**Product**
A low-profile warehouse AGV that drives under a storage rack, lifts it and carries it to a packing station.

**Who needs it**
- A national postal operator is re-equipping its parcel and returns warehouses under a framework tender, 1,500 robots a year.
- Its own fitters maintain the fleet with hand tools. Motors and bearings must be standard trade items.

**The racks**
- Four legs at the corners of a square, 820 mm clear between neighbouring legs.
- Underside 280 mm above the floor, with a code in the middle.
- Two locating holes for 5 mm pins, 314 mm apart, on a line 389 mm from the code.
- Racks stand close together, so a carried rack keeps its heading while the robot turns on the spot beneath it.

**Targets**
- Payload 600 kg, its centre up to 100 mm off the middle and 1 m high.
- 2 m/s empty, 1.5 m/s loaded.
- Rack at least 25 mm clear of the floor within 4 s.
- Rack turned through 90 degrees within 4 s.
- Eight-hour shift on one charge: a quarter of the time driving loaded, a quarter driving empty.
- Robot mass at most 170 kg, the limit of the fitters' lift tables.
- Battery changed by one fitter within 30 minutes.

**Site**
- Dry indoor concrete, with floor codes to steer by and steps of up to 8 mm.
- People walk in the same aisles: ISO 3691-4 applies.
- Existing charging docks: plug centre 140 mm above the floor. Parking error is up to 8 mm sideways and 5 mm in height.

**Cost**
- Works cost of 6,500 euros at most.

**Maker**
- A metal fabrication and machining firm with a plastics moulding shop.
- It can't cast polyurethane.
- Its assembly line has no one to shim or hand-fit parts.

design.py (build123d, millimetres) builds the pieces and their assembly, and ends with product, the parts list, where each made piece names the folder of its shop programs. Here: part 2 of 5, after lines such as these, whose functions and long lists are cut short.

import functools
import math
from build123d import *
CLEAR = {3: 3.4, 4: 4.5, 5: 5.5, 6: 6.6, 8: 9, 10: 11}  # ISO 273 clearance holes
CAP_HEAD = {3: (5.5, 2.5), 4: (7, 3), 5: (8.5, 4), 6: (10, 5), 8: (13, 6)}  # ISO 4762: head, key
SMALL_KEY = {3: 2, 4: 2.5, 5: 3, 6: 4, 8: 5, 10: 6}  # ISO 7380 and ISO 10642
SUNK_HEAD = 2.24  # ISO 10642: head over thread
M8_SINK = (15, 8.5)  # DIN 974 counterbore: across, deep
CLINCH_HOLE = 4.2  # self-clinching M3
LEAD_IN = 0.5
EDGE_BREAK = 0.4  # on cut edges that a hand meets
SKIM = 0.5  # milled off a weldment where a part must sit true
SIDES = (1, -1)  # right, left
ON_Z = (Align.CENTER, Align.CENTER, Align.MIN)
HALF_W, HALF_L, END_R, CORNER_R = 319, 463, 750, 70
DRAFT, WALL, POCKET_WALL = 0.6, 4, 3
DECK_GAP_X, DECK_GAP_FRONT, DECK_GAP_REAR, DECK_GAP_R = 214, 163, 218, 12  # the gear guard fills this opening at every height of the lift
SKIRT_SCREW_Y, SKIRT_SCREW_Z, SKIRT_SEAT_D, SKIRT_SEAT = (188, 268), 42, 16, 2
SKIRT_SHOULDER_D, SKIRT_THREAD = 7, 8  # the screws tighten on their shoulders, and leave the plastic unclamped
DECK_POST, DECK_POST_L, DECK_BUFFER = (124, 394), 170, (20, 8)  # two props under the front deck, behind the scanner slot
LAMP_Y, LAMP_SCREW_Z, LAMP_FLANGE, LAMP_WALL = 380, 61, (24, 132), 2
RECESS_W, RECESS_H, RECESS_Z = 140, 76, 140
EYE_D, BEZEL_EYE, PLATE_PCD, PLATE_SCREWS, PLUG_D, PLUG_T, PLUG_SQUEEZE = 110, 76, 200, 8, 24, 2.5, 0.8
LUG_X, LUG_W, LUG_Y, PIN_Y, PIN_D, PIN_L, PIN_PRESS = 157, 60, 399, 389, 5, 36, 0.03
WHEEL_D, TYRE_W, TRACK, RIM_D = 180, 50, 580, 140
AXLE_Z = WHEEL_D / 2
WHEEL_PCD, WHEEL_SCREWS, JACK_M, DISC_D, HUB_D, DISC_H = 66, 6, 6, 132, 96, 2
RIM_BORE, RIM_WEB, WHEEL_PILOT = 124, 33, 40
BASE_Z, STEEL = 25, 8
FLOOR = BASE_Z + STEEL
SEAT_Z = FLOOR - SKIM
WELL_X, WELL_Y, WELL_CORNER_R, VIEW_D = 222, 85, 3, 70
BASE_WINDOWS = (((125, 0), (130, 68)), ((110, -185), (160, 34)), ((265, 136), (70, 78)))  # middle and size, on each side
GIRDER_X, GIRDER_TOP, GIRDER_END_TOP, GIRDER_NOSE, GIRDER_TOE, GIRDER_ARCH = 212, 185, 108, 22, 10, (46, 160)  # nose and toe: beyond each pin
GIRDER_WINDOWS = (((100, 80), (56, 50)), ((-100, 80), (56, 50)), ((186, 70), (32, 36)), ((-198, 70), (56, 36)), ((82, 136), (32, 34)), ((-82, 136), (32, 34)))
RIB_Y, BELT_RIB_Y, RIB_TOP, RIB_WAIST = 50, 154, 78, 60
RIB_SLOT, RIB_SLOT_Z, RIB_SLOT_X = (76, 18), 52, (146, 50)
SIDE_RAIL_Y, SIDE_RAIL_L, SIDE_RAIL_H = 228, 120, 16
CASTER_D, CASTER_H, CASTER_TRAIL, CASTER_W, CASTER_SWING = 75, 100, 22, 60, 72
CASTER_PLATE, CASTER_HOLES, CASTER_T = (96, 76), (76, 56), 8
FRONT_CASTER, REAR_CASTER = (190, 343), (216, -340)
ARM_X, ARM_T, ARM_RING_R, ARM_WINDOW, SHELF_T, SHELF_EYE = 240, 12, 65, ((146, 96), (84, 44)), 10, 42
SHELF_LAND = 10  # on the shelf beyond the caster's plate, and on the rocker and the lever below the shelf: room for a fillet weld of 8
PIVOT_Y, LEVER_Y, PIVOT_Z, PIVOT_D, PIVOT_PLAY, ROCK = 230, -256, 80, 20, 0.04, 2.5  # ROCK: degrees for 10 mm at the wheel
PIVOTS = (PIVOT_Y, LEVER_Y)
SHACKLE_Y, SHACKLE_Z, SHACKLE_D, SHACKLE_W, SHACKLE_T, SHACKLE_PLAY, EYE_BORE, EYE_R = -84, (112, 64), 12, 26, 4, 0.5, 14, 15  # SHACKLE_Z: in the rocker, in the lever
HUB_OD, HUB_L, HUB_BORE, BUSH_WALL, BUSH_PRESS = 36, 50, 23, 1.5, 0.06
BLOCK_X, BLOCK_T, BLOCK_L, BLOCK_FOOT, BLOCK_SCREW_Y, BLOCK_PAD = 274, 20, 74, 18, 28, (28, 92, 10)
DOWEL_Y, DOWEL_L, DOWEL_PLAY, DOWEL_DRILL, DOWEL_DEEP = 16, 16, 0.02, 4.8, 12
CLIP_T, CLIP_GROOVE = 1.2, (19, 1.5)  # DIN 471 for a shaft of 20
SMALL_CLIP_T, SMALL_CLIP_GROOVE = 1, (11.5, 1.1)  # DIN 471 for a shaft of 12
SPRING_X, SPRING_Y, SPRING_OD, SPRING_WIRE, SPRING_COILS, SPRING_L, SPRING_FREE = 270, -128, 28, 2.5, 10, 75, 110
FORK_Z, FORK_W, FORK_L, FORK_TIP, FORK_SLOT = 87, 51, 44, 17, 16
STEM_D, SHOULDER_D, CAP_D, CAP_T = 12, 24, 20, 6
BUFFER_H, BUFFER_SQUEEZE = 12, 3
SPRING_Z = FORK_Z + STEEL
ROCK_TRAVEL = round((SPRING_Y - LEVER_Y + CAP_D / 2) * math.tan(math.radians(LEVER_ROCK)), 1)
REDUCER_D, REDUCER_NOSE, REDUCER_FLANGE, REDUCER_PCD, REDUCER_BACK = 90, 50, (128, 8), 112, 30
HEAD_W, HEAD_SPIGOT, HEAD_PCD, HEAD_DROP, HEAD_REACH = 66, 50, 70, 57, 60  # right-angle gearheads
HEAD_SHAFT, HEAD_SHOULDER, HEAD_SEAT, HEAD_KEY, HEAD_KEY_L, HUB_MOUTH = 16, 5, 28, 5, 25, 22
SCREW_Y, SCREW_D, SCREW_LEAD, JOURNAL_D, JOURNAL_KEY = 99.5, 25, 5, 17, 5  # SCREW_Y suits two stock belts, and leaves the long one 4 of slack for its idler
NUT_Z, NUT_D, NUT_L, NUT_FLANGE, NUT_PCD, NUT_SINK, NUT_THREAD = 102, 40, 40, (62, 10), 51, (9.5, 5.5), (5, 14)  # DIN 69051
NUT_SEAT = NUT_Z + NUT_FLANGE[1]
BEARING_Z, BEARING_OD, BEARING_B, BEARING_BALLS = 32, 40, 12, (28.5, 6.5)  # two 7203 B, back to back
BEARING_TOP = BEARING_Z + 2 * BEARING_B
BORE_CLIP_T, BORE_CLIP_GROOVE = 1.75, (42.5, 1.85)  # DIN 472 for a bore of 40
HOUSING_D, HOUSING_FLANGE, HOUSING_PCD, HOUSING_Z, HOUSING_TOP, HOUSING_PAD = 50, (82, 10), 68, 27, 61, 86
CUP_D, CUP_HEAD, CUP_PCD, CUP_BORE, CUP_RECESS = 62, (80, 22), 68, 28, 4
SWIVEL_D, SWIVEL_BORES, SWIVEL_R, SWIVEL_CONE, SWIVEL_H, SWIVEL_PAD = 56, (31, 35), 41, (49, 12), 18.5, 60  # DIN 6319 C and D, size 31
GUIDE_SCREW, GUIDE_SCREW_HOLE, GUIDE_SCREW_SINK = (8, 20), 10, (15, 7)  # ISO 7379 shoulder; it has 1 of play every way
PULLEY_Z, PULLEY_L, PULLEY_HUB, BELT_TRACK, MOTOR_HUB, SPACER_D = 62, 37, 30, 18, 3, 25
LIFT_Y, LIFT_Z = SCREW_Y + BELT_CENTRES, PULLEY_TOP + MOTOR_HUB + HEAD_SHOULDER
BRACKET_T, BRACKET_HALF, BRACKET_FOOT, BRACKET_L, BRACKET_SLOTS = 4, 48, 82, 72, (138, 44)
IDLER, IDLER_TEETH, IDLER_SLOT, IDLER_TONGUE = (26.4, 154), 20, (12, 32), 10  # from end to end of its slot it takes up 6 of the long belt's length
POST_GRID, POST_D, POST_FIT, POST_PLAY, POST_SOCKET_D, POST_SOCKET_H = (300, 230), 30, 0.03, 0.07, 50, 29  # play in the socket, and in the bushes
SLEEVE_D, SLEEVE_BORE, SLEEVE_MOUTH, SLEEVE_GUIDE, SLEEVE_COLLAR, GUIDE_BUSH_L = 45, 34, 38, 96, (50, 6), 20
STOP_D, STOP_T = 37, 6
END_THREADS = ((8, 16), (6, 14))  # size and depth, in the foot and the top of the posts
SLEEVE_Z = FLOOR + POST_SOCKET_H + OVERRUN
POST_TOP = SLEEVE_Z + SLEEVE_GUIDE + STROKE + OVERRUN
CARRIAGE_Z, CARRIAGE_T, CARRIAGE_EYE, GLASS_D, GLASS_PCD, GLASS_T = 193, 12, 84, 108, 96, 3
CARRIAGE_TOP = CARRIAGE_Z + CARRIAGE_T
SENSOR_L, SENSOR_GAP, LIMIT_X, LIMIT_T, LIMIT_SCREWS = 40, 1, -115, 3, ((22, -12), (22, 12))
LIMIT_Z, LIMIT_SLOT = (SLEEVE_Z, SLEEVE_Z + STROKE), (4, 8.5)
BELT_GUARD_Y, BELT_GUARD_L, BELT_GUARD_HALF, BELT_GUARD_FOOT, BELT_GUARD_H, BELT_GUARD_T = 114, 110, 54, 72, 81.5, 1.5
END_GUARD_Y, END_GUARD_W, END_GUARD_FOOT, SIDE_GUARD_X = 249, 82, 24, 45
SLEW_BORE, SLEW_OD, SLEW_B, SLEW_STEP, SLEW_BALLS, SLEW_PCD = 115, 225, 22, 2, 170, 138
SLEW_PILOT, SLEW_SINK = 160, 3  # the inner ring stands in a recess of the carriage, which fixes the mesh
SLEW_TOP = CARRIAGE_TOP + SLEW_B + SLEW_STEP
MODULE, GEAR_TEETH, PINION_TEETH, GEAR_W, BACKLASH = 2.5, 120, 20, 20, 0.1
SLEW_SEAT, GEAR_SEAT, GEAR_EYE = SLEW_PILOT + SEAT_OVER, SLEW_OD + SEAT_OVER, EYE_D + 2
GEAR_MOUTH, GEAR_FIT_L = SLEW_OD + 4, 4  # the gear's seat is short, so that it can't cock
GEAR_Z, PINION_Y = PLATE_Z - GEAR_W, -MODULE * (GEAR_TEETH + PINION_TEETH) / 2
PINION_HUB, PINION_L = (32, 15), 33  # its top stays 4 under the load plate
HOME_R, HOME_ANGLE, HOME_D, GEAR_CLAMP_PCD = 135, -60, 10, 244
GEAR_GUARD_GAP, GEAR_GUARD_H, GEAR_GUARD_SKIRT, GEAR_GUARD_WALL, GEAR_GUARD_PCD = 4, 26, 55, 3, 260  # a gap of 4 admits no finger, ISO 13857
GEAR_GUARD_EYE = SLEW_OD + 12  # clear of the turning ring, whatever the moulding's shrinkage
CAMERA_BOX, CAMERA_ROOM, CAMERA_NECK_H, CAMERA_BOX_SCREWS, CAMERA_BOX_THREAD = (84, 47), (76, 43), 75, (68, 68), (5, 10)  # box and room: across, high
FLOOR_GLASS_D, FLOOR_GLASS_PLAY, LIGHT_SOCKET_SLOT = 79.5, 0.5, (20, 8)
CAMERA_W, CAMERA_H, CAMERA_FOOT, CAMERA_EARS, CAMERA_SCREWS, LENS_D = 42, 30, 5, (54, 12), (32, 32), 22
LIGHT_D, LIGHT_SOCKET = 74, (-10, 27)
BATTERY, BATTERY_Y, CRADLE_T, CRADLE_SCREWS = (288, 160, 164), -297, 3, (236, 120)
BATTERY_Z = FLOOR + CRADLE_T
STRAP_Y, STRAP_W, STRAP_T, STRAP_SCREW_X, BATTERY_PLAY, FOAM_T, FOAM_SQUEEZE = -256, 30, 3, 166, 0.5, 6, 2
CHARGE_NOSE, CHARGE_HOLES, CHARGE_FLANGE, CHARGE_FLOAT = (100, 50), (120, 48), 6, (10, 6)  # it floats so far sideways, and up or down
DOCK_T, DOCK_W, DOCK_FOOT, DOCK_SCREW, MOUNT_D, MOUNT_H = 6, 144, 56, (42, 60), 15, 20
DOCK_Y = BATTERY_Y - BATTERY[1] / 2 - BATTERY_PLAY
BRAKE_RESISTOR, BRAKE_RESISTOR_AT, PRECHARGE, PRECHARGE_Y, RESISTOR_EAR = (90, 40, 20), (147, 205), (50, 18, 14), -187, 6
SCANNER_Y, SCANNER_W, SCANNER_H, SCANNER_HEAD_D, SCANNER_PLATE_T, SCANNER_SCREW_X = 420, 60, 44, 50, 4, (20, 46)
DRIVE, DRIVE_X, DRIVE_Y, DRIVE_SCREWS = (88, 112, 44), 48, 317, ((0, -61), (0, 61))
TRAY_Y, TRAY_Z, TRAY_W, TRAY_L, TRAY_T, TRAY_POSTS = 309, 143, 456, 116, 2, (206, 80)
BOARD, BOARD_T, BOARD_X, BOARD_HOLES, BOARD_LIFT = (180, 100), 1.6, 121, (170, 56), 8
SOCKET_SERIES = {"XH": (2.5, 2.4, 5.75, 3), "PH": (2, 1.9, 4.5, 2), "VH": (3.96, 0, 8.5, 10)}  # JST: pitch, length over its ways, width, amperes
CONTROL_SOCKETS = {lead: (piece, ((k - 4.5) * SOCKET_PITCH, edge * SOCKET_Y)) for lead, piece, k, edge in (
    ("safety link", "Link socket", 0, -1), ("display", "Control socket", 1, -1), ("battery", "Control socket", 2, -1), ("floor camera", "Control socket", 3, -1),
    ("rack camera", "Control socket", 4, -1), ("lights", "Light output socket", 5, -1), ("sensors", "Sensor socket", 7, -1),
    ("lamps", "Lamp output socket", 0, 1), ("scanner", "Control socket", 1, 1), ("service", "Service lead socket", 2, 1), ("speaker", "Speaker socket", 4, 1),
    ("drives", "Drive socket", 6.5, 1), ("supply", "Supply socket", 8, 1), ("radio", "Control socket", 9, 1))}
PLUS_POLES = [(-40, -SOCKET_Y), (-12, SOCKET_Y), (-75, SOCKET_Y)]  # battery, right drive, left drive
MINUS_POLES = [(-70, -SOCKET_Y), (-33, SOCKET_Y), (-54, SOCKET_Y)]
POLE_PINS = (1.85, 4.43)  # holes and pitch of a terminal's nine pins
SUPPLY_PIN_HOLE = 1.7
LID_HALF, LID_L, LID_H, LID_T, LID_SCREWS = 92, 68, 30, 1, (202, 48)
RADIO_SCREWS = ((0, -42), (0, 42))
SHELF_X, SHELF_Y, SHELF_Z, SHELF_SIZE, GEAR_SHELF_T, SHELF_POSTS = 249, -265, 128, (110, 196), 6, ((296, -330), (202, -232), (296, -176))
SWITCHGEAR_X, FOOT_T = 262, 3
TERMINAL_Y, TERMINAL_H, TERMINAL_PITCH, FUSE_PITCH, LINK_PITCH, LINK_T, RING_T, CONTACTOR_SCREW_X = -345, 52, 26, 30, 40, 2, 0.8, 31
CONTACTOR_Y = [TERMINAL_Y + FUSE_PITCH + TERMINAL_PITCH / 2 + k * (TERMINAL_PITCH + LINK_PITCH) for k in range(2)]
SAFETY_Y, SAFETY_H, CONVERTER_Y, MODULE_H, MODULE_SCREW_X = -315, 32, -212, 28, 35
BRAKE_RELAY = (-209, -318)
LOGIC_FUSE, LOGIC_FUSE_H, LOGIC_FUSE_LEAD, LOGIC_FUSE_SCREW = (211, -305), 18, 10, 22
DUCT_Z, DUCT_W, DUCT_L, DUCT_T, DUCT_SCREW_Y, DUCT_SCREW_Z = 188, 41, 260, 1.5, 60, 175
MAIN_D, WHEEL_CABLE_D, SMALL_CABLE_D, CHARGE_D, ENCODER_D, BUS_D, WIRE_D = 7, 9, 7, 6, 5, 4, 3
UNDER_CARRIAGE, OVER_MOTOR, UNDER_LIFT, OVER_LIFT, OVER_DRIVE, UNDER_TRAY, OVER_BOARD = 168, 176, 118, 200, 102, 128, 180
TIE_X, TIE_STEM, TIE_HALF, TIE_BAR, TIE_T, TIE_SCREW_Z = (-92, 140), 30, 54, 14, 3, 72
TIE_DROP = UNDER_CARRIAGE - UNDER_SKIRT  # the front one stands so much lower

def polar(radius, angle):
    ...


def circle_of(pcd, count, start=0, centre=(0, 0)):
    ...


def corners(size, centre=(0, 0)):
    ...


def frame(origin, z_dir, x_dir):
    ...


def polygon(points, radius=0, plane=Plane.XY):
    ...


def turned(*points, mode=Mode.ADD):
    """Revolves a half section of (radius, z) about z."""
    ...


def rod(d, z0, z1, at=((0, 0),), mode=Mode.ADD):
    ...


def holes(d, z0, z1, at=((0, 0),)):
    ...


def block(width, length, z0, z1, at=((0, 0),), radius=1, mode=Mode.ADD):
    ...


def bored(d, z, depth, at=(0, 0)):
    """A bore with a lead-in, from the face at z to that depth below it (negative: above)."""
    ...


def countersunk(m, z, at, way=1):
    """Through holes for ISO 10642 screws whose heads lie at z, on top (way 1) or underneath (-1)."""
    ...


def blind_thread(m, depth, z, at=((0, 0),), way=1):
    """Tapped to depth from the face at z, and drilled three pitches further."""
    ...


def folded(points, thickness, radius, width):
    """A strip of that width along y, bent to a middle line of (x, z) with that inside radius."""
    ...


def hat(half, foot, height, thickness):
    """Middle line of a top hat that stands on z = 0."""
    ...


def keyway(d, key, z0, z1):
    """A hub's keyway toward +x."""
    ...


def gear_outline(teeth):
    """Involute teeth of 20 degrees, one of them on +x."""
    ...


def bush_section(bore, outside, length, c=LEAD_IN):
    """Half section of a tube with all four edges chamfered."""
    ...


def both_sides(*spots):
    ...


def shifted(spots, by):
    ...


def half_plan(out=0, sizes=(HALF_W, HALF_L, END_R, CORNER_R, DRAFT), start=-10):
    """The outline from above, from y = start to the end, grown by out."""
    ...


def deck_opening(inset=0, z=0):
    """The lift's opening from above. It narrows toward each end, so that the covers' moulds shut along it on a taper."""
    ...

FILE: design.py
def rim_section():
    """Half section of the rim, from the wheel's inner face outward."""
    r, c = RIM_D / 2, LEAD_IN
    return [(0, RIM_WEB + 5), (WHEEL_PILOT / 2, RIM_WEB + 5), (WHEEL_PILOT / 2, RIM_WEB + c), (WHEEL_PILOT / 2 + c, RIM_WEB), (RIM_BORE / 2 - 4, RIM_WEB), (RIM_BORE / 2, RIM_WEB - 4), (RIM_BORE / 2, c),
            (RIM_BORE / 2 + c, 0), (r, 0), (r, TYRE_W), (DISC_D / 2, TYRE_W), (DISC_D / 2 - DISC_H, TYRE_W + DISC_H), (0, TYRE_W + DISC_H)]


JACK_SCREWS = circle_of(WHEEL_PCD, 2, 180 / WHEEL_SCREWS)  # two threads, to press the wheel off its pilot


def make_wheel_rim():
    with BuildPart() as rim:
        turned(*rim_section())
        bored(HUB_D, TYRE_W + DISC_H, DISC_H)
        holes(CLEAR[8], RIM_WEB, TYRE_W, circle_of(WHEEL_PCD, WHEEL_SCREWS))
        for spot in circle_of(WHEEL_PCD, WHEEL_SCREWS):
            bored(M8_SINK[0], TYRE_W, M8_SINK[1], spot)
        holes(JACK_M, RIM_WEB, TYRE_W, JACK_SCREWS)
    return rim.part


def make_tyre():
    with BuildPart() as tyre:
        rod(WHEEL_D, 0, TYRE_W)
        fillet(tyre.edges().filter_by(GeomType.CIRCLE), 4)
        holes(RIM_D, 0, TYRE_W)
    return tyre.part


# ---------------------------------------------------------------- hole patterns
POSTS = corners(POST_GRID)
CASTERS = both_sides(FRONT_CASTER) + both_sides(REAR_CASTER)
SPRINGS = both_sides((SPRING_X, SPRING_Y))
BLOCK_SPOTS = [spot for y in PIVOTS for spot in both_sides((BLOCK_X + BLOCK_T / 2, y))]
BLOCK_SCREWS, BLOCK_DOWELS = ([(x, y + end * reach) for x, y in BLOCK_SPOTS for end in SIDES] for reach in (BLOCK_SCREW_Y, DOWEL_Y))
SCREW_SPOTS = [(0, end * SCREW_Y) for end in SIDES]
HOUSING_SCREWS = circle_of(HOUSING_PCD, 4, 45)
NUT_SCREWS = [polar(NUT_PCD / 2, a) for a in (0, 45, 135, 180, 225, 315)]
CUP_SCREWS = circle_of(CUP_PCD, 2)
CUP_SPOTS = [spot for centre in SCREW_SPOTS for spot in shifted(CUP_SCREWS, centre)]
HEAD_SCREWS = circle_of(HEAD_PCD, 4, 45)
SLEW_SCREWS = circle_of(SLEW_PCD, 8, 22.5)
GLASS_SCREWS = circle_of(GLASS_PCD, 6, 30)
DRIVE_SPOTS = [spot for centre in both_sides((DRIVE_X, DRIVE_Y)) for spot in shifted(DRIVE_SCREWS, centre)]
LIMIT_SPOT, HOME_SPOT = (LIMIT_X, -POST_GRID[1] / 2), polar(HOME_R, HOME_ANGLE)
BELT_GUARD_SCREWS, END_GUARD_SCREWS = both_sides((BELT_GUARD_FOOT - 7, BELT_GUARD_Y)), [(END_GUARD_FOOT - 8, side * (END_GUARD_W / 2 - 12)) for side in SIDES]
END_GUARDS = [Pos(x, y, FLOOR) * Rot(0, 0, turn) for x, y, turn in ((0, END_GUARD_Y, -90), (SIDE_GUARD_X, -SCREW_Y, 0), (-SIDE_GUARD_X, -SCREW_Y, 180))]
END_GUARD_SPOTS = [tuple((guard * Pos(*spot)).position)[:2] for guard in END_GUARDS for spot in END_GUARD_SCREWS]
DOCK_SCREWS = both_sides((DOCK_SCREW[1], DOCK_Y - DOCK_SCREW[0]))
BRAKE_RESISTOR_SPOTS = both_sides(*shifted(both_sides((BRAKE_RESISTOR[0] / 2 + RESISTOR_EAR, 0)), BRAKE_RESISTOR_AT))
PRECHARGE_SPOTS = shifted(both_sides((PRECHARGE[0] / 2 + RESISTOR_EAR, 0)), (SWITCHGEAR_X, PRECHARGE_Y))
GEAR_GUARD_SCREWS = circle_of(GEAR_GUARD_PCD, 4, 45)
GEAR_JACKS = circle_of(PLATE_PCD, 2, 180 / PLATE_SCREWS)  # two threads, to press the ring gear off the bearing
TIE_SCREWS = both_sides((TIE_STEM / 2 - 7, TIE_SCREW_Z))
RIB_THREADS = [spot for x in TIE_X for spot in shifted(TIE_SCREWS, (x, 0))]
BOARD_SPOTS = [spot for side in SIDES for spot in corners(BOARD_HOLES, (side * BOARD_X, 0))]
LID_SPOTS = [spot for side in SIDES for spot in corners(LID_SCREWS, (side * BOARD_X, 0))]
CONTACTOR_SPOTS = [(SWITCHGEAR_X + side * CONTACTOR_SCREW_X, y) for y in (*CONTACTOR_Y, TERMINAL_Y) for side in SIDES]
LOGIC_FUSE_SPOTS = shifted([(0, end * LOGIC_FUSE_SCREW) for end in SIDES], LOGIC_FUSE)
MODULE_SPOTS = [(side * MODULE_SCREW_X - SWITCHGEAR_X, y) for y in (SAFETY_Y, CONVERTER_Y) for side in SIDES] + shifted([(0, end * MODULE_SCREW_X) for end in SIDES], BRAKE_RELAY)
BASE_THREADS = {8: BLOCK_SCREWS + DOCK_SCREWS,
                6: [spot for centre in SCREW_SPOTS for spot in shifted(HOUSING_SCREWS, centre)] + corners(BRACKET_SLOTS, (0, LIFT_Y)) + both_sides((STRAP_SCREW_X, STRAP_Y), DECK_POST),
                5: corners(TRAY_POSTS, (0, TRAY_Y)) + both_sides((SCANNER_SCREW_X[1], SCANNER_Y), *SHELF_POSTS),
                4: DRIVE_SPOTS + shifted(LIMIT_SCREWS, LIMIT_SPOT) + corners(CRADLE_SCREWS, (0, BATTERY_Y)) + BELT_GUARD_SCREWS + END_GUARD_SPOTS + BRAKE_RESISTOR_SPOTS}
SIDE_RAIL_SCREWS = [(y - SIDE_RAIL_Y, SKIRT_SCREW_Z - FLOOR - SIDE_RAIL_H / 2) for y in SKIRT_SCREW_Y]
ARM_CLAMPS, CARRIAGE_CLAMPS, GEAR_CLAMPS = [(80, 72), (80, 115), (275, 125)], corners((190, 220)), circle_of(GEAR_CLAMP_PCD, 8, 22.5)  # screwed to the mill's plate here


# ---------------------------------------------------------------- chassis
def make_base_plate():
    with BuildPart() as base:
        with BuildSketch() as plan:
            add(half_plan(-WALL - 0.5, start=0))
            mirror(about=Plane.XZ)
            with Locations(*both_sides((HALF_W, 0))):
                RectangleRounded(2 * (HALF_W - WELL_X), 2 * WELL_Y, 10, mode=Mode.SUBTRACT)
            fillet([v for v in plan.vertices() if abs(v.X) > BLOCK_X and abs(v.Y) < WELL_Y + 1], WELL_CORNER_R)
            with Locations((0, BATTERY_Y)):
                RectangleRounded(CRADLE_SCREWS[0] - 30, BATTERY[1] - 24, 20, mode=Mode.SUBTRACT)
            for middle, size in BASE_WINDOWS:
                with Locations(*both_sides(middle)):
                    RectangleRounded(*size, 15, mode=Mode.SUBTRACT)
        extrude(amount=STEEL, dir=(0, 0, 1))
        holes(2 * CASTER_SWING, 0, STEEL, CASTERS)
        holes(VIEW_D, 0, STEEL)
        chamfer(base.faces().filter_by(Axis.Z).edges(), EDGE_BREAK)
        for d, spots in ((HOUSING_D, SCREW_SPOTS), *BASE_THREADS.items()):
            with Locations(*down(spots, 0)):
                CounterSinkHole(d / 2, d / 2 + EDGE_BREAK, counter_sink_angle=90)
        holes(HOUSING_PAD, STEEL - SKIM, STEEL, SCREW_SPOTS)
        chamfer([e for e in base.edges().filter_by_position(Axis.Z, STEEL - SKIM, STEEL - SKIM) if e.bounding_box().size.X < HOUSING_D + 1], LEAD_IN)
        block(*BLOCK_PAD[:2], STEEL - SKIM, STEEL, BLOCK_SPOTS, BLOCK_PAD[2], Mode.SUBTRACT)
        holes(PIN_D - PIN_PRESS, 0, STEEL, BLOCK_DOWELS)
        countersunk(8, 0, POSTS + SPRINGS, -1)
        countersunk(5, 0, corners(CAMERA_BOX_SCREWS), -1)
    return base.part


def make_girder():
    """Drawn in the product's y and z. It bridges the drive motor and carries the pins of the rocker and the lever; its toes leave the casters room to swing."""
    half, crown = GIRDER_ARCH
    front, rear = ([(end * y, z) for y, z in ((pin + GIRDER_TOE, FLOOR), (pin + GIRDER_TOE, PIVOT_Z - 25), (pin + GIRDER_NOSE, PIVOT_Z - 8), (pin + GIRDER_NOSE, PIVOT_Z + 12), (pin + 6, GIRDER_END_TOP),
                                              (BELT_RIB_Y, GIRDER_END_TOP), (half + 34, GIRDER_TOP))] for end, pin in zip(SIDES, map(abs, PIVOTS)))
    with BuildPart() as girder:
        extrude(polygon(front + rear[::-1]), STEEL, dir=(0, 0, 1))
        block(2 * half, 2 * (crown - FLOOR), 0, STEEL, [(0, FLOOR)], 15, Mode.SUBTRACT)
        for middle, size in GIRDER_WINDOWS:
            block(*size, 0, STEEL, [middle], 15, Mode.SUBTRACT)
        for y in PIVOTS:
            for z, depth in ((0, -STEEL), (STEEL, STEEL)):
                bored(PIVOT_D, z, depth, (y, PIVOT_Z))
        holes(4, 0, STEEL, both_sides((DUCT_SCREW_Y, DUCT_SCREW_Z)))
    return girder.part


def slotted_rib(slots):
    with BuildPart() as rib:
        with BuildSketch():
            with Locations((0, FLOOR)):
                Rectangle(2 * GIRDER_X, RIB_TOP - FLOOR, align=(Align.CENTER, Align.MIN))
            with Locations(*both_sides(*[(x, RIB_SLOT_Z) for x in slots])):
                SlotOverall(*RIB_SLOT, mode=Mode.SUBTRACT)
        extrude(amount=STEEL)
        holes(4, 0, STEEL, RIB_THREADS)
    return rib.part


def make_cross_rib():
    return slotted_rib(RIB_SLOT_X)


def make_belt_rib():
    """Its waist lets the lift's belts pass."""
    with BuildPart() as rib:
        add(slotted_rib(RIB_SLOT_X[:1]))
        extrude(polygon([(75, RIB_TOP), (45, RIB_WAIST), (-45, RIB_WAIST), (-75, RIB_TOP)]), STEEL, dir=(0, 0, 1), mode=Mode.SUBTRACT)
    return rib.part


def make_side_rail():
    with BuildPart() as rail:
        Box(SIDE_RAIL_L, SIDE_RAIL_H, STEEL, align=ON_Z)
        holes(5, 0, STEEL, SIDE_RAIL_SCREWS)
    return rail.part


SOCKET_NOSE = [(POST_SOCKET_D / 2 - 5, POST_SOCKET_H), (POST_SOCKET_D / 2, POST_SOCKET_H - 10)]


def make_post_socket():
    """Its top is the lift's lower stop, and tapers away from the limit sensor."""
    with BuildPart() as socket:
        turned(*bush_section(POST_D, POST_SOCKET_D, POST_SOCKET_H))
        turned(*SOCKET_NOSE, (POST_SOCKET_D / 2, POST_SOCKET_H), mode=Mode.SUBTRACT)
    return socket.part


# ---------------------------------------------------------------- rockers
ARM_EYE, LEVER_EYE = ((SHACKLE_Y, z) for z in SHACKLE_Z)
SHELF_TOP, SHELF_L = CASTER_H + SHELF_T, CASTER_PLATE[1] + 2 * SHELF_LAND


def make_rocker_arm():
    """Drawn in the product's y and z: the shackle's eye behind, reducer on the axle, pivot, and a notch in which the front caster's shelf is welded all round."""
    notch, nose = FRONT_CASTER[1] - SHELF_L / 2, FRONT_CASTER[1] + 36
    with BuildPart() as arm:
        with BuildSketch() as outline:
            with BuildLine():
                Polyline((0, 45), (PIVOT_Y + 15, 52), (notch, CASTER_H - SHELF_LAND), (notch, SHELF_TOP), (nose, SHELF_TOP), (nose, SHELF_TOP + 16), (nose - 96, 150), (0, 135), close=True)
            make_face()
            fillet(outline.vertices().sort_by_distance((notch, SHELF_TOP))[1:], 3)  # the notch stays square for the shelf's edge
        extrude(amount=ARM_T, dir=(0, 0, 1))
        rod(2 * ARM_RING_R, 0, ARM_T, [(0, AXLE_Z)])
        with BuildSketch():
            with Locations((SHACKLE_Y / 2, ARM_EYE[1])):
                SlotCenterToCenter(-SHACKLE_Y, 2 * EYE_R)
        extrude(amount=ARM_T)
        bored(REDUCER_D, ARM_T, ARM_T, (0, AXLE_Z))
        bored(EYE_BORE, ARM_T, ARM_T, ARM_EYE)
        block(*ARM_WINDOW[1], 0, ARM_T, ARM_WINDOW[:1], 15, Mode.SUBTRACT)
        holes(CLEAR[8], 0, ARM_T, ARM_CLAMPS)
        holes(8, 0, ARM_T, circle_of(REDUCER_PCD, 6, 0, (0, AXLE_Z)))
        holes(HUB_OD + 0.3, 0, ARM_T, [(PIVOT_Y, PIVOT_Z)])
    return arm.part

def make_caster_lever():
    """Drawn in the product's y and z: the shackle's eye ahead, a seat for the spring fork, pivot, and a notch in which the rear caster's shelf is welded all round."""
    notch, tail, low, top = REAR_CASTER[1] + SHELF_L / 2, REAR_CASTER[1] - 36, LEVER_EYE[1] - EYE_R, SHELF_TOP + 13
    with BuildPart() as lever:
        with BuildSketch():
            with BuildLine():
                edge = Polyline((SHACKLE_Y, LEVER_EYE[1] + EYE_R), (SPRING_Y + FORK_L / 2 + 4, FORK_Z), (SPRING_Y - FORK_L / 2 - 6, FORK_Z), (LEVER_Y - 14, top), (notch, top), (tail, SHELF_TOP + 6),
                                (tail, SHELF_TOP), (notch, SHELF_TOP), (notch, CASTER_H - SHELF_LAND), (LEVER_Y - 14, low), (SHACKLE_Y, low))
                ThreePointArc(edge @ 1, (SHACKLE_Y + EYE_R, LEVER_EYE[1]), edge @ 0)
            make_face()
        extrude(amount=ARM_T, dir=(0, 0, 1))
        bored(EYE_BORE, ARM_T, ARM_T, LEVER_EYE)
        block(40, 24, 0, ARM_T, [(LEVER_Y + 56, PIVOT_Z - 6)], 10, Mode.SUBTRACT)
        holes(HUB_OD + 0.3, 0, ARM_T, [(LEVER_Y, PIVOT_Z)])
    return lever.part


SHACKLE_EYES = [(0, 0), (0, SHACKLE_Z[0] - SHACKLE_Z[1])]


def make_shackle_plate():
    with BuildPart() as plate:
        with BuildSketch():
            with Locations((0, SHACKLE_EYES[1][1] / 2)):
                SlotCenterToCenter(SHACKLE_EYES[1][1], SHACKLE_W, rotation=90)
        extrude(amount=SHACKLE_T)
        holes(SHACKLE_D, 0, SHACKLE_T, SHACKLE_EYES)
    return plate.part


HUB_SECTION = bush_section(HUB_BORE, HUB_OD, HUB_L)


def make_rocker_hub():
    with BuildPart() as hub:
        turned(*HUB_SECTION)
    return hub.part


def make_caster_shelf():
    inner, outer = -CASTER_PLATE[0] / 2 - 2, ARM_X + ARM_T + 8 - FRONT_CASTER[0]
    with BuildPart() as shelf:
        block(outer - inner, SHELF_L, 0, SHELF_T, [((inner + outer) / 2, 0)], 8)
        holes(SHELF_EYE, 0, SHELF_T)
        holes(8, 0, SHELF_T, corners(CASTER_HOLES))
    return shelf.part


def make_spring_fork():
    """Reaches out from the lever, and round the spring post."""
    with BuildPart() as fork:
        block(FORK_W, FORK_L, 0, STEEL, [(FORK_TIP - FORK_W / 2, 0)], 4)
        with BuildSketch():
            with Locations((FORK_TIP / 2, 0)):
                SlotCenterToCenter(FORK_TIP, FORK_SLOT)
        extrude(amount=STEEL, mode=Mode.SUBTRACT)
    return fork.part


PIN_GRIP, PIN_END = BLOCK_X + BLOCK_T - GIRDER_X, 5
SHACKLE_GRIP, SHACKLE_END = ARM_T + 2 * (SHACKLE_PLAY + SHACKLE_T), 4


def grooved_pin(d, grip, end, groove):
    """Its grip starts at z = 0, and lies between two circlip grooves."""
    r, (groove_d, groove_w) = (d - PIVOT_PLAY) / 2, groove
    with BuildPart() as pin:
        rod(2 * r, -end, grip + end)
        chamfer(pin.edges().filter_by(GeomType.CIRCLE), 1)
        for z in (-groove_w, grip):
            turned((groove_d / 2, z), (r, z), (r, z + groove_w), (groove_d / 2, z + groove_w), mode=Mode.SUBTRACT)
    return pin.part


def make_pivot_pin():
    return grooved_pin(PIVOT_D, PIN_GRIP, PIN_END, CLIP_GROOVE)


def make_shackle_pin():
    return grooved_pin(SHACKLE_D, SHACKLE_GRIP, SHACKLE_END, SMALL_CLIP_GROOVE)


def make_pivot_block():
    """Holds the pin's outer end, dowelled to a milled pad; the pin runs along z, and the foot lies toward -y."""
    sole, half = SEAT_Z - PIVOT_Z, PIVOT_D / 2 + 6
    with BuildPart() as bearing:
        with BuildSketch() as outline:
            with BuildLine():
                Polyline((half, 0), (half, sole + BLOCK_FOOT), (BLOCK_L / 2, sole + BLOCK_FOOT), (BLOCK_L / 2, sole), (-BLOCK_L / 2, sole), (-BLOCK_L / 2, sole + BLOCK_FOOT), (-half, sole + BLOCK_FOOT), (-half, 0))
                ThreePointArc((-half, 0), (0, half), (half, 0))
            make_face()
            fillet([v for v in outline.vertices() if abs(v.X) < half + 1 and v.Y < -1], 5.5)
        extrude(amount=BLOCK_T, dir=(0, 0, 1))
        holes(PIVOT_D, 0, BLOCK_T)
        chamfer(bearing.edges().filter_by(GeomType.CIRCLE).filter_by(lambda e: abs(e.radius - PIVOT_D / 2) < 0.1), LEAD_IN)
        with Locations(frame((0, sole, BLOCK_T / 2), (0, 1, 0), (1, 0, 0))):
            holes(CLEAR[8], 0, BLOCK_FOOT, both_sides((BLOCK_SCREW_Y, 0)))
            holes(PIN_D + DOWEL_PLAY, 0, DOWEL_DEEP, both_sides((DOWEL_Y, 0)))
            with Locations(*[(side * DOWEL_Y, 0, DOWEL_DEEP) for side in SIDES]):
                Cone(DOWEL_DRILL / 2, 0, 0.3 * DOWEL_DRILL, align=ON_Z, mode=Mode.SUBTRACT)  # the drill's point
    return bearing.part


STEM_L = SPRING_Z + SPRING_L - FLOOR
SHOULDER_H = FORK_Z - ROCK_TRAVEL + BUFFER_SQUEEZE - BUFFER_H - FLOOR
SPRING_POST_SECTION = [(0, 0), (SHOULDER_D / 2 - LEAD_IN, 0), (SHOULDER_D / 2, LEAD_IN), (SHOULDER_D / 2, SHOULDER_H - LEAD_IN), (SHOULDER_D / 2 - LEAD_IN, SHOULDER_H), (STEM_D / 2 - 0.1, SHOULDER_H),
                       (STEM_D / 2 - 0.1, STEM_L - LEAD_IN), (STEM_D / 2 - 0.1 - LEAD_IN, STEM_L), (0, STEM_L)]


def make_spring_post():
    """The buffer on its shoulder stops the wheel's drop."""
    with BuildPart() as post:
        turned(*SPRING_POST_SECTION)
        blind_thread(*END_THREADS[0], 0, way=-1)
        blind_thread(*END_THREADS[1], STEM_L)
    return post.part


CAP_NOSE = SPRING_L - ROCK_TRAVEL
SPRING_CAP_SECTION = [(STEM_D / 2 + LEAD_IN, -CAP_NOSE), (CAP_D / 2 - LEAD_IN, -CAP_NOSE), (CAP_D / 2, LEAD_IN - CAP_NOSE), (CAP_D / 2, 0), (SPRING_OD / 2 + 1, 0), (SPRING_OD / 2 + 1, CAP_T - LEAD_IN),
                      (SPRING_OD / 2 + 1 - LEAD_IN, CAP_T), (CLEAR[6] / 2, CAP_T), (CLEAR[6] / 2, 0), (STEM_D / 2, 0), (STEM_D / 2, LEAD_IN - CAP_NOSE)]


def make_spring_cap():
    """Seats the spring; its nose stops the wheel's rise."""
    with BuildPart() as cap:
        turned(*SPRING_CAP_SECTION)
    return cap.part


def make_rocker_spring():
    with BuildPart() as spring:
        rod(SPRING_OD, 0, SPRING_L)
        holes(SPRING_OD - 2 * SPRING_WIRE, 0, SPRING_L)
    return spring.part


# ---------------------------------------------------------------- lift
POST_L = POST_TOP - FLOOR


def make_guide_post():
    with BuildPart() as post:
        rod(POST_D - POST_FIT, 0, POST_SOCKET_H)
        rod(POST_D - POST_PLAY, POST_SOCKET_H, POST_L)
        ends = post.edges().filter_by(GeomType.CIRCLE).sort_by(Axis.Z)
        chamfer([ends[0], ends[-1]], 1)
        blind_thread(*END_THREADS[0], 0, way=-1)
        blind_thread(*END_THREADS[1], POST_L)
    return post.part


def make_stop_washer():
    with BuildPart() as washer:
        rod(STOP_D, 0, STOP_T)
        countersunk(6, STOP_T, [(0, 0)])
    return washer.part


SLEEVE_L = CARRIAGE_TOP - SLEEVE_Z
COLLAR_TOP = SLEEVE_L - CARRIAGE_T
COLLAR_Z = COLLAR_TOP - SLEEVE_COLLAR[1]
SLEEVE_SECTION = [(SLEEVE_BORE / 2 + LEAD_IN, 0), *bush_section(SLEEVE_MOUTH, SLEEVE_D, SLEEVE_L)[1:-1], (SLEEVE_MOUTH / 2, SLEEVE_GUIDE), (SLEEVE_BORE / 2 + LEAD_IN, SLEEVE_GUIDE), (SLEEVE_BORE / 2, SLEEVE_GUIDE - LEAD_IN), (SLEEVE_BORE / 2, LEAD_IN)]


def make_guide_sleeve():
    """Its collar holds it square under the carriage for welding."""
    with BuildPart() as sleeve:
        turned(*SLEEVE_SECTION)
        turned((SLEEVE_D / 2, COLLAR_Z), (SLEEVE_COLLAR[0] / 2, COLLAR_Z), (SLEEVE_COLLAR[0] / 2, COLLAR_TOP), (SLEEVE_D / 2, COLLAR_TOP))
    return sleeve.part


def make_carriage():
    x, y, ear = POST_GRID[0] / 2, POST_GRID[1] / 2, SLEEVE_D / 2 + 10
    tongue = HEAD_W / 2 + 6
    right = [(tongue, PINION_Y - HEAD_W / 2 - 1), (tongue + 10, -y - 20), (x - ear, -y - ear), (x + ear, -y - ear), (x + ear, ear - y), (x - 45, -45), (x - 45, 45), (x + ear, y - ear), (x + ear, y + ear)]
    with BuildPart() as carriage:
        extrude(polygon(right + [(-a, b) for a, b in reversed(right)], 12), CARRIAGE_T, dir=(0, 0, 1))
        for d, spots in ((CARRIAGE_EYE, [(0, 0)]), (SLEEVE_D + 0.3, POSTS), (8, SLEW_SCREWS), (CLEAR[8], [HOME_SPOT, *CARRIAGE_CLAMPS]), (4, GLASS_SCREWS + GEAR_GUARD_SCREWS),
                         (CLEAR[6], shifted(HEAD_SCREWS, (0, PINION_Y))), (CUP_BORE, SCREW_SPOTS), (GUIDE_SCREW_HOLE, CUP_SPOTS)):
            holes(d, 0, CARRIAGE_T, spots)
        holes(GUIDE_SCREW_SINK[0], CARRIAGE_T - GUIDE_SCREW_SINK[1], CARRIAGE_T, CUP_SPOTS)
        holes(SWIVEL_PAD, 0, SKIM, SCREW_SPOTS)
        bored(SLEW_SEAT, CARRIAGE_T, SLEW_SINK)
        bored(HEAD_SPIGOT, 0, -CARRIAGE_T, (0, PINION_Y))
    return carriage.part


def housing_section():
    """The pilot under the flange enters the base plate; the bearings stand on the lip."""
    body, flange, bore, c = HOUSING_D / 2 - 0.02, HOUSING_FLANGE[0] / 2, BEARING_OD / 2, LEAD_IN
    top = SEAT_Z + HOUSING_FLANGE[1]
    return [(bore - 3, HOUSING_Z), (body - c, HOUSING_Z), (body, HOUSING_Z + c), (body, SEAT_Z), (flange, SEAT_Z), (flange, top - c), (flange - c, top), (body, top), (body, HOUSING_TOP - c), (body - c, HOUSING_TOP),
            (bore + c, HOUSING_TOP), (bore, HOUSING_TOP - c), (bore, BEARING_Z), (bore - 3, BEARING_Z)]


def make_bearing_housing():
    with BuildPart() as housing:
        turned(*housing_section())
        holes(BORE_CLIP_GROOVE[0], BEARING_TOP, BEARING_TOP + BORE_CLIP_GROOVE[1])
        holes(CLEAR[6], SEAT_Z, HOUSING_TOP, HOUSING_SCREWS)
    return housing.part


SPACER_L = PULLEY_Z - BEARING_TOP
SPACER_BORE = JOURNAL_D + 0.1


def make_pulley_spacer():
    with BuildPart() as spacer:
        turned(*bush_section(SPACER_BORE, SPACER_D, SPACER_L))
    return spacer.part


SWIVEL_Z = CARRIAGE_Z + SKIM - SWIVEL_H
CUP_L = SWIVEL_Z + CUP_RECESS - NUT_SEAT


def nut_housing_section():
    body, head, neck, c = CUP_D / 2, CUP_HEAD[0] / 2, CUP_L - CUP_HEAD[1], LEAD_IN
    recess, seat = SWIVEL_D / 2, NUT_L - NUT_FLANGE[1] + 2
    return [(NUT_D / 2 + c, 0), (body - c, 0), (body, c), (body, neck), (head, neck), (head, CUP_L - c), (head - c, CUP_L),
            (recess + c, CUP_L), (recess, CUP_L - c), (recess, CUP_L - CUP_RECESS), (CUP_BORE / 2, CUP_L - CUP_RECESS), (CUP_BORE / 2, seat), (NUT_D / 2, seat), (NUT_D / 2, c)]


def make_nut_housing():
    """Pushes the carriage through a spherical washer, so that the nut takes thrust alone; two shoulder screws keep it from turning."""
    with BuildPart() as housing:
        turned(*nut_housing_section())
        blind_thread(*NUT_THREAD, 0, NUT_SCREWS, -1)
        blind_thread(*END_THREADS[1], CUP_L, CUP_SCREWS)
    return housing.part


BRACKET_FOLD = (hat(BRACKET_HALF, BRACKET_FOOT, LIFT_Z - FLOOR, BRACKET_T), BRACKET_T, BRACKET_T, BRACKET_L)


def make_lift_bracket():
    """Slides in its slots to tighten the short belt; the idler then slides along the tongue of its roof to tighten the long one."""
    roof, slot, travel = LIFT_Z - FLOOR, (sum(IDLER_SLOT) / 2, IDLER[1] - LIFT_Y), IDLER_SLOT[1] - IDLER_SLOT[0]
    with BuildPart() as bracket:
        folded(*BRACKET_FOLD)
        block(travel + 2 * IDLER_TONGUE - 2, IDLER_TONGUE - slot[1], roof - BRACKET_T, roof, [(slot[0], (slot[1] - IDLER_TONGUE) / 2)], 6)
        with BuildSketch(Plane.XY.offset(roof)):
            with Locations(slot):
                SlotCenterToCenter(travel, CLEAR[6])
        extrude(amount=-BRACKET_T, mode=Mode.SUBTRACT)
        holes(HEAD_SPIGOT + 0.4, 0, LIFT_Z)
        holes(CLEAR[6], 0, LIFT_Z, HEAD_SCREWS)
        with BuildSketch():
            with Locations(*corners(BRACKET_SLOTS)):
                SlotCenterToCenter(8, CLEAR[6], rotation=90)
        extrude(amount=BRACKET_T, mode=Mode.SUBTRACT)
    return bracket.part


BELT_GUARD_FOLD = (hat(BELT_GUARD_HALF, BELT_GUARD_FOOT, BELT_GUARD_H, BELT_GUARD_T), BELT_GUARD_T, BELT_GUARD_T, BELT_GUARD_L)


def make_belt_guard():
    """Covers the belts from the cross rib to the lift bracket; it is notched for the ball nut and the belt rib, and slotted for the idler's key."""
    with BuildPart() as guard:
        folded(*BELT_GUARD_FOLD)
        holes(CUP_HEAD[0] + 4, 0, BELT_GUARD_H, [(0, SCREW_Y - BELT_GUARD_Y)])
        block(NUT_D, 20, 0, BELT_GUARD_H, [(0, -BELT_GUARD_L / 2)], mode=Mode.SUBTRACT)
        with Locations((0, BELT_RIB_Y - BELT_GUARD_Y)):
            Box(2 * BELT_GUARD_FOOT, STEEL + 6, RIB_WAIST + 7 - FLOOR, align=ON_Z, mode=Mode.SUBTRACT)
        holes(CLEAR[4], 0, BELT_GUARD_T, shifted(BELT_GUARD_SCREWS, (0, -BELT_GUARD_Y)))
        with BuildSketch():
            with Locations((sum(IDLER_SLOT) / 2, IDLER[1] - BELT_GUARD_Y)):
                SlotCenterToCenter(IDLER_SLOT[1] - IDLER_SLOT[0], CLEAR[6])
        extrude(amount=BELT_GUARD_H, mode=Mode.SUBTRACT)
    return guard.part


END_GUARD_FOLD = ([(BELT_GUARD_T / 2, LIFT_Z - FLOOR), (BELT_GUARD_T / 2, BELT_GUARD_T / 2), (END_GUARD_FOOT, BELT_GUARD_T / 2)], BELT_GUARD_T, BELT_GUARD_T, END_GUARD_W)


def make_pulley_guard():
    """One closes the lift bracket's open end, and two keep the harness off the rear pulley."""
    with BuildPart() as guard:
        folded(*END_GUARD_FOLD)
        holes(CLEAR[4], 0, BELT_GUARD_T, END_GUARD_SCREWS)
    return guard.part


LIMIT_FOLD = ([(LIMIT_T / 2, LIMIT_Z[1] - FLOOR + 12), (LIMIT_T / 2, LIMIT_T / 2), (30, LIMIT_T / 2)], LIMIT_T, LIMIT_T, 40)


def make_sensor_bracket():
    with BuildPart() as bracket:
        folded(*LIMIT_FOLD)
        holes(CLEAR[4], 0, LIMIT_T, LIMIT_SCREWS)
        with BuildSketch(Plane.YZ):
            with Locations(*[(0, z - FLOOR) for z in LIMIT_Z]):
                SlotCenterToCenter(*LIMIT_SLOT, rotation=90)
        extrude(amount=LIMIT_T, mode=Mode.SUBTRACT)
    return bracket.part


# ---------------------------------------------------------------- turntable and cameras
GEAR_MOUTH_L = SLEW_TOP - GEAR_Z - GEAR_FIT_L


def make_ring_gear():
    """Caps the slewing bearing's outer ring, and lines the camera's hole. Its flanks are induction hardened."""
    with BuildPart() as gear:
        extrude(gear_outline(GEAR_TEETH), GEAR_W, dir=(0, 0, 1))
        bored(GEAR_MOUTH, 0, -GEAR_MOUTH_L)
        bored(GEAR_SEAT, GEAR_MOUTH_L, -GEAR_FIT_L)
        holes(JACK_M, 0, GEAR_W, GEAR_JACKS)
        holes(GEAR_EYE, 0, GEAR_W)
        holes(CLEAR[6], 0, GEAR_W, GEAR_CLAMPS)
        holes(CLEAR[8], 0, GEAR_W, circle_of(PLATE_PCD, PLATE_SCREWS))
        holes(HOME_D, 0, GEAR_W, [HOME_SPOT])
    return gear.part


def make_pinion():
    with BuildPart() as pinion:
        extrude(Pos(0, 0, PINION_HUB[1]) * gear_outline(PINION_TEETH), PINION_L - PINION_HUB[1], dir=(0, 0, 1))
        rod(PINION_HUB[0], 0, PINION_HUB[1])
        turned((0, 0), (HEAD_SHAFT / 2 + LEAD_IN, 0), (HEAD_SHAFT / 2, LEAD_IN), (HEAD_SHAFT / 2, HEAD_SEAT), (HUB_MOUTH / 2, HEAD_SEAT), (HUB_MOUTH / 2, PINION_L), (0, PINION_L), mode=Mode.SUBTRACT)
        keyway(HEAD_SHAFT, HEAD_KEY, 0, PINION_L)
    return pinion.part


def gear_guard_wall(z, height):
    """A wall round the deck's opening, from z up or down by that height; it is drafted on both faces."""
    with BuildPart() as wall:
        extrude(deck_opening(GEAR_GUARD_GAP, z), height, taper=DRAFT)
        extrude(deck_opening(GEAR_GUARD_GAP + GEAR_GUARD_WALL - abs(height) * math.tan(math.radians(DRAFT)), z + height), -height, taper=DRAFT, mode=Mode.SUBTRACT)
    return wall.part


def make_gear_guard():
    """A hood on the carriage. Its rim keeps fingers out of the mesh and grease in; its skirt slides in the deck's opening, and keeps hands and debris out of the lift."""
    heads = shifted(HEAD_SCREWS, (0, PINION_Y))
    with BuildPart() as guard:
        extrude(deck_opening(GEAR_GUARD_GAP), GEAR_GUARD_WALL)
        add(gear_guard_wall(GEAR_GUARD_WALL, GEAR_GUARD_H - GEAR_GUARD_WALL))
        add(gear_guard_wall(0, -GEAR_GUARD_SKIRT))
        fillet(guard.faces().sort_by(SortBy.AREA)[-2:].edges(), GEAR_GUARD_WALL / 2)  # both faces of the floor
        for d, spots in ((GEAR_GUARD_EYE, [(0, 0)]), (MODULE * (PINION_TEETH + 5), [(0, PINION_Y)]), (20, [HOME_SPOT]), (11.5, heads), (STOP_D + 4, POSTS), (CLEAR[4], GEAR_GUARD_SCREWS)):
            holes(d, 0, GEAR_GUARD_WALL, spots)
    return guard.part


FLOOR_LIGHT_SOCKET = (-LIGHT_SOCKET[0], LIGHT_SOCKET[1])


def make_camera_bracket():
    """A closed room for the floor camera's lens and light, with the window as its floor. The cameras stand on its neck, between the long belt's strands."""
    with BuildPart() as bracket:
        block(CAMERA_BOX[0], CAMERA_BOX[0], 0, CAMERA_BOX[1], radius=4)
        block(CAMERA_W, CAMERA_W, 0, CAMERA_NECK_H, radius=4)
        bored(FLOOR_GLASS_D + FLOOR_GLASS_PLAY, 0, -GLASS_T)
        holes(CAMERA_ROOM[0], 0, CAMERA_ROOM[1])
        bored(LENS_D + 2, CAMERA_NECK_H, CAMERA_NECK_H)
        with BuildSketch():
            with Locations(FLOOR_LIGHT_SOCKET):
                SlotOverall(*LIGHT_SOCKET_SLOT)
        extrude(amount=CAMERA_BOX[1], mode=Mode.SUBTRACT)
        holes(CLEAR[3], 0, CAMERA_NECK_H, corners(CAMERA_SCREWS))
        blind_thread(*CAMERA_BOX_THREAD, 0, corners(CAMERA_BOX_SCREWS), -1)
    return bracket.part


def make_floor_window():
    """Bonded into the camera bracket, and wiped from below."""
    with BuildPart() as window:
        rod(FLOOR_GLASS_D, 0, GLASS_T)
    return window.part


def make_camera_window():
    with BuildPart() as window:
        rod(GLASS_D, 0, GLASS_T)
        holes(CLEAR[4], 0, GLASS_T, GLASS_SCREWS)
    return window.part


def make_window_bezel():
    with BuildPart() as bezel:
        add(make_camera_window())
        holes(BEZEL_EYE, 0, GLASS_T)
    return bezel.part


# ---------------------------------------------------------------- boards and what carries the electrics
def make_light_board():
    with BuildPart() as board:
        rod(LIGHT_D, 0, BOARD_T)
        holes(LENS_D + 2, 0, BOARD_T)
        holes(3.2, 0, BOARD_T, corners(CAMERA_SCREWS))
    return board.part


def make_lamp_board():
    with BuildPart() as board:
        block(*LAMP_FLANGE, 0, BOARD_T, radius=5)
        holes(4.5, 0, BOARD_T, [(0, end * LAMP_SCREW_Z) for end in SIDES])
    return board.part


def bare_board():
    with BuildPart() as board:
        block(*BOARD, 0, BOARD_T, radius=3)
        holes(3.2, 0, BOARD_T, corners(BOARD_HOLES))
    return board.part


def make_control_board():
    with BuildPart() as board:
        add(bare_board())
        holes(SUPPLY_PIN_HOLE, 0, BOARD_T, circle_of(SOCKET_SERIES["VH"][0], 2, centre=CONTROL_SOCKETS["supply"][1]))
    return board.part


def make_distribution_board():
    with BuildPart() as board:
        add(bare_board())
        with Locations(*PLUS_POLES, *MINUS_POLES), GridLocations(POLE_PINS[1], POLE_PINS[1], 3, 3):
            Hole(POLE_PINS[0] / 2)
    return board.part


TRAY_FOLD = ([(x * (TRAY_L - TRAY_T) / 2, z) for x, z in ((-1, 14), (-1, TRAY_T / 2), (1, TRAY_T / 2), (1, 14))], TRAY_T, TRAY_T, TRAY_W)


def make_electronics_tray():
    """Its y lies across the product."""
    with BuildPart() as tray:
        folded(*TRAY_FOLD)
        holes(CLEAR[5], 0, TRAY_T, corners(TRAY_POSTS[::-1]))
        holes(CLINCH_HOLE, 0, TRAY_T, [(y, x) for x, y in (*BOARD_SPOTS, *LID_SPOTS, *RADIO_SCREWS)])
    return tray.part


LID_FOLD = (hat(LID_HALF, LID_SCREWS[0] / 2 + 5, LID_H, LID_T), LID_T, LID_T, LID_L)


def make_board_lid():
    with BuildPart() as lid:
        folded(*LID_FOLD)
        holes(CLEAR[3], 0, LID_T, corners(LID_SCREWS))
        with BuildSketch():
            with GridLocations(20, 0, 7, 1):
                SlotOverall(40, 4, rotation=90)
        extrude(amount=LID_H, mode=Mode.SUBTRACT)
    return lid.part


def gear_shelf(side, tapped):
    with BuildPart() as shelf:
        block(*SHELF_SIZE, 0, GEAR_SHELF_T, radius=6)
        block(2 * (GIRDER_X + STEEL), 2 * DECK_GAP_REAR, 0, GEAR_SHELF_T, [(-side * SHELF_X, -SHELF_Y)], 6, Mode.SUBTRACT)  # clear of the lift
        with Locations((-side * SHELF_X, -SHELF_Y)):
            countersunk(5, GEAR_SHELF_T, [(side * x, y) for x, y in SHELF_POSTS])
            holes(4, 0, GEAR_SHELF_T, tapped)
    return shelf.part


def make_contactor_shelf():
    return gear_shelf(1, CONTACTOR_SPOTS + LOGIC_FUSE_SPOTS + PRECHARGE_SPOTS)


def make_safety_shelf():
    return gear_shelf(-1, MODULE_SPOTS)


def make_busbar():
    with BuildPart() as link:
        block(15, LINK_PITCH + 18, 0, LINK_T, radius=3)
        holes(CLEAR[6], 0, LINK_T, [(0, end * LINK_PITCH / 2) for end in SIDES])
    return link.part


CRADLE_LIP = BATTERY[1] / 2 + BATTERY_PLAY + CRADLE_T / 2
CRADLE_FOLD = ([(-BATTERY[1] / 2, CRADLE_T / 2), (CRADLE_LIP, CRADLE_T / 2), (CRADLE_LIP, 25)], CRADLE_T, 4, BATTERY[0])


def make_battery_tray():
    """It has a lip at the front only: with the dock bracket off and the strap eased, the pack slides out to the rear."""
    with BuildPart() as tray:
        folded(*CRADLE_FOLD)
        countersunk(4, CRADLE_T, corners(CRADLE_SCREWS[::-1]))
    return tray.part


DOCK_FOLD = ([(DOCK_T / 2, RECESS_Z + CHARGE_HOLES[1] / 2 + 12 - FLOOR), (DOCK_T / 2, DOCK_T / 2), (DOCK_FOOT, DOCK_T / 2)], DOCK_T, 8, DOCK_W)
DOCK_BACK = frame((0, 0, RECESS_Z - FLOOR), (-1, 0, 0), (0, 1, 0))


def make_dock_bracket():
    """Leads the dock's push into the chassis, and is the battery's rear stop; its x points to the rear."""
    with BuildPart() as bracket:
        folded(*DOCK_FOLD)
        holes(CLEAR[8], 0, DOCK_T, [(DOCK_SCREW[0], side * DOCK_SCREW[1]) for side in SIDES])
        with Locations(DOCK_BACK):
            countersunk(4, 0, corners(CHARGE_HOLES))
    return bracket.part


STRAP_Z = BATTERY_Z + BATTERY[2] + FOAM_T - FOAM_SQUEEZE
STRAP_FOLD = (hat(BATTERY[0] / 2 + BATTERY_PLAY + STRAP_T / 2, STRAP_SCREW_X + 10, STRAP_Z + STRAP_T - FLOOR, STRAP_T), STRAP_T, STRAP_T, STRAP_W)


def make_battery_strap():
    with BuildPart() as strap:
        folded(*STRAP_FOLD)
        holes(CLEAR[6], 0, STRAP_T, both_sides((STRAP_SCREW_X, 0)))
    return strap.part


def make_strap_pad():
    """Drawn at its free thickness; the strap squeezes it onto the battery."""
    with BuildPart() as pad:
        block(BATTERY[0] - 36, STRAP_W, 0, FOAM_T, radius=4)
    return pad.part

def make_tie_plate():
    """Drawn in the product's x and z. The cables are tied on top of its bar. The front one hangs on its upper holes, to stay under the gear guard's skirt."""
    top, foot = UNDER_CARRIAGE - BUS_D / 2, TIE_SCREW_Z - 6
    right = [(TIE_STEM / 2, foot), (TIE_STEM / 2, top - TIE_BAR), (TIE_HALF, top - TIE_BAR), (TIE_HALF, top)]
    with BuildPart() as plate:
        extrude(polygon(right + [(-x, z) for x, z in reversed(right)], 4), TIE_T, dir=(0, 0, 1))
        holes(5, 0, TIE_T, [(k * TIE_STEM / 2, top - TIE_BAR / 2) for k in range(-3, 4)])
        holes(CLEAR[4], 0, TIE_T, TIE_SCREWS + shifted(TIE_SCREWS, (0, TIE_DROP)))
    return plate.part


DUCT_FOLD = ([(DUCT_T / 2, DUCT_SCREW_Z - DUCT_Z - 7), (DUCT_T / 2, -DUCT_T / 2), (DUCT_W, -DUCT_T / 2), (DUCT_W, 14)], DUCT_T, DUCT_T, DUCT_L)


def make_cable_duct():
    """Keeps the harness off the wheel and the rocker."""
    with BuildPart() as duct:
        folded(*DUCT_FOLD)
        holes(4, -DUCT_T, 0, [(x, k * (DUCT_L / 2 - 10)) for x in (10, DUCT_W - 10) for k in (-1, 0, 1)])  # for cable ties
        with Locations(Plane.YZ):
            holes(CLEAR[4], 0, DUCT_T, both_sides((DUCT_SCREW_Y, DUCT_SCREW_Z - DUCT_Z)))
    return duct.part


def make_scanner_plate():
    """Its slots let the scanner be aimed."""
    with BuildPart() as plate:
        block(2 * SCANNER_SCREW_X[1] + 18, SCANNER_W - 10, 0, SCANNER_PLATE_T, radius=5)
        countersunk(4, 0, both_sides((SCANNER_SCREW_X[0], 0)), -1)
        with BuildSketch():
            with Locations(*both_sides((SCANNER_SCREW_X[1], 0))):
                SlotCenterToCenter(5, CLEAR[5], rotation=90)
        extrude(amount=SCANNER_PLATE_T, mode=Mode.SUBTRACT)
    return plate.part


# ---------------------------------------------------------------- standard parts
def hexagon(across_flats, z0, z1, mode=Mode.ADD):
    with BuildSketch(Plane.XY.offset(z0)) as outline:
        RegularPolygon(across_flats / 2, 6, major_radius=False)
    extrude(outline.sketch, z1 - z0, mode=mode)


def shank(m, length):
    return [(0, -length), (0.4 * m, -length), (m / 2, 0.1 * m - length)]


@functools.cache
def make_cap_screw(m, length):
    head, key = CAP_HEAD[m]
    with BuildPart() as screw:
        turned(*shank(m, length), (m / 2, 0), (head / 2, 0), (head / 2, 0.9 * m), (head / 2 - 0.1 * m, m), (0, m))
        hexagon(key, 0.45 * m, m, Mode.SUBTRACT)
    return screw.part


@functools.cache
def make_button_screw(m, length):
    with BuildPart() as screw:
        turned(*shank(m, length), (m / 2, 0), (0.95 * m, 0), (0.95 * m, 0.1 * m), (0.75 * m, 0.38 * m), (0.4 * m, 0.55 * m), (0, 0.55 * m))
        hexagon(SMALL_KEY[m], 0.2 * m, m, Mode.SUBTRACT)
    return screw.part


def make_hex_screw(m, length, across_flats, head):
    with BuildPart() as screw:
        turned(*shank(m, length), (m / 2, 0), (0, 0))
        hexagon(across_flats, 0, head)
    return screw.part


def make_skirt_screw():
    with BuildPart() as screw:
        add(make_button_screw(5, SKIRT_SEAT + SKIRT_THREAD))
        rod(SKIRT_SHOULDER_D + 4, 0, 0.8)
        rod(SKIRT_SHOULDER_D, -SKIRT_SEAT, 0)
    return screw.part


def make_shoulder_screw():
    """Its shoulder stands on z = 0."""
    d, length = GUIDE_SCREW
    with BuildPart() as screw:
        turned(*shank(6, 11), (3, 0), (d / 2, 0), (d / 2, length), (6.5, length), (6.5, length + 5), (6, length + 5.5), (0, length + 5.5))
        hexagon(4, length + 2.2, length + 5.5, Mode.SUBTRACT)
    return screw.part


@functools.cache
def make_sunk_screw(m, length):
    with BuildPart() as screw:
        turned(*shank(m, length), (m / 2, (1 - SUNK_HEAD) * m / 2), (SUNK_HEAD * m / 2, 0), (0, 0))
        hexagon(SMALL_KEY[m], -0.44 * m, 0, Mode.SUBTRACT)
    return screw.part


@functools.cache
def make_tapping_screw(d, length):
    with BuildPart() as screw:
        turned((0, -length), (0.1 * d, -length), (d / 2, 0.8 * d - length), (d / 2, 0), (0.95 * d, 0), (0.95 * d, 0.48 * d), (0.62 * d, 0.83 * d), (0, 0.83 * d))
        with Locations((0, 0, 0.4 * d)):
            for turn in (0, 90):
                Box(d, 0.2 * d, d, rotation=(0, 0, turn), align=ON_Z, mode=Mode.SUBTRACT)
    return screw.part


def make_nut(d, across_flats, height):
    with BuildPart() as nut:
        hexagon(across_flats, 0, height)
        holes(d, 0, height)
    return nut.part


def make_washer(bore, outside, thickness):
    with BuildPart() as washer:
        rod(outside, 0, thickness)
        holes(bore, 0, thickness)
    return washer.part


def make_conical_seat():
    mouth, height = SWIVEL_CONE[0] / 2, SWIVEL_CONE[1]
    bore, outside = SWIVEL_BORES[1] / 2, SWIVEL_D / 2 - 0.05
    with BuildPart() as seat:
        turned((bore, 0), (outside, 0), (outside, height), (mouth, height), (bore, height - (mouth - bore) * math.tan(math.radians(30))))
    return seat.part
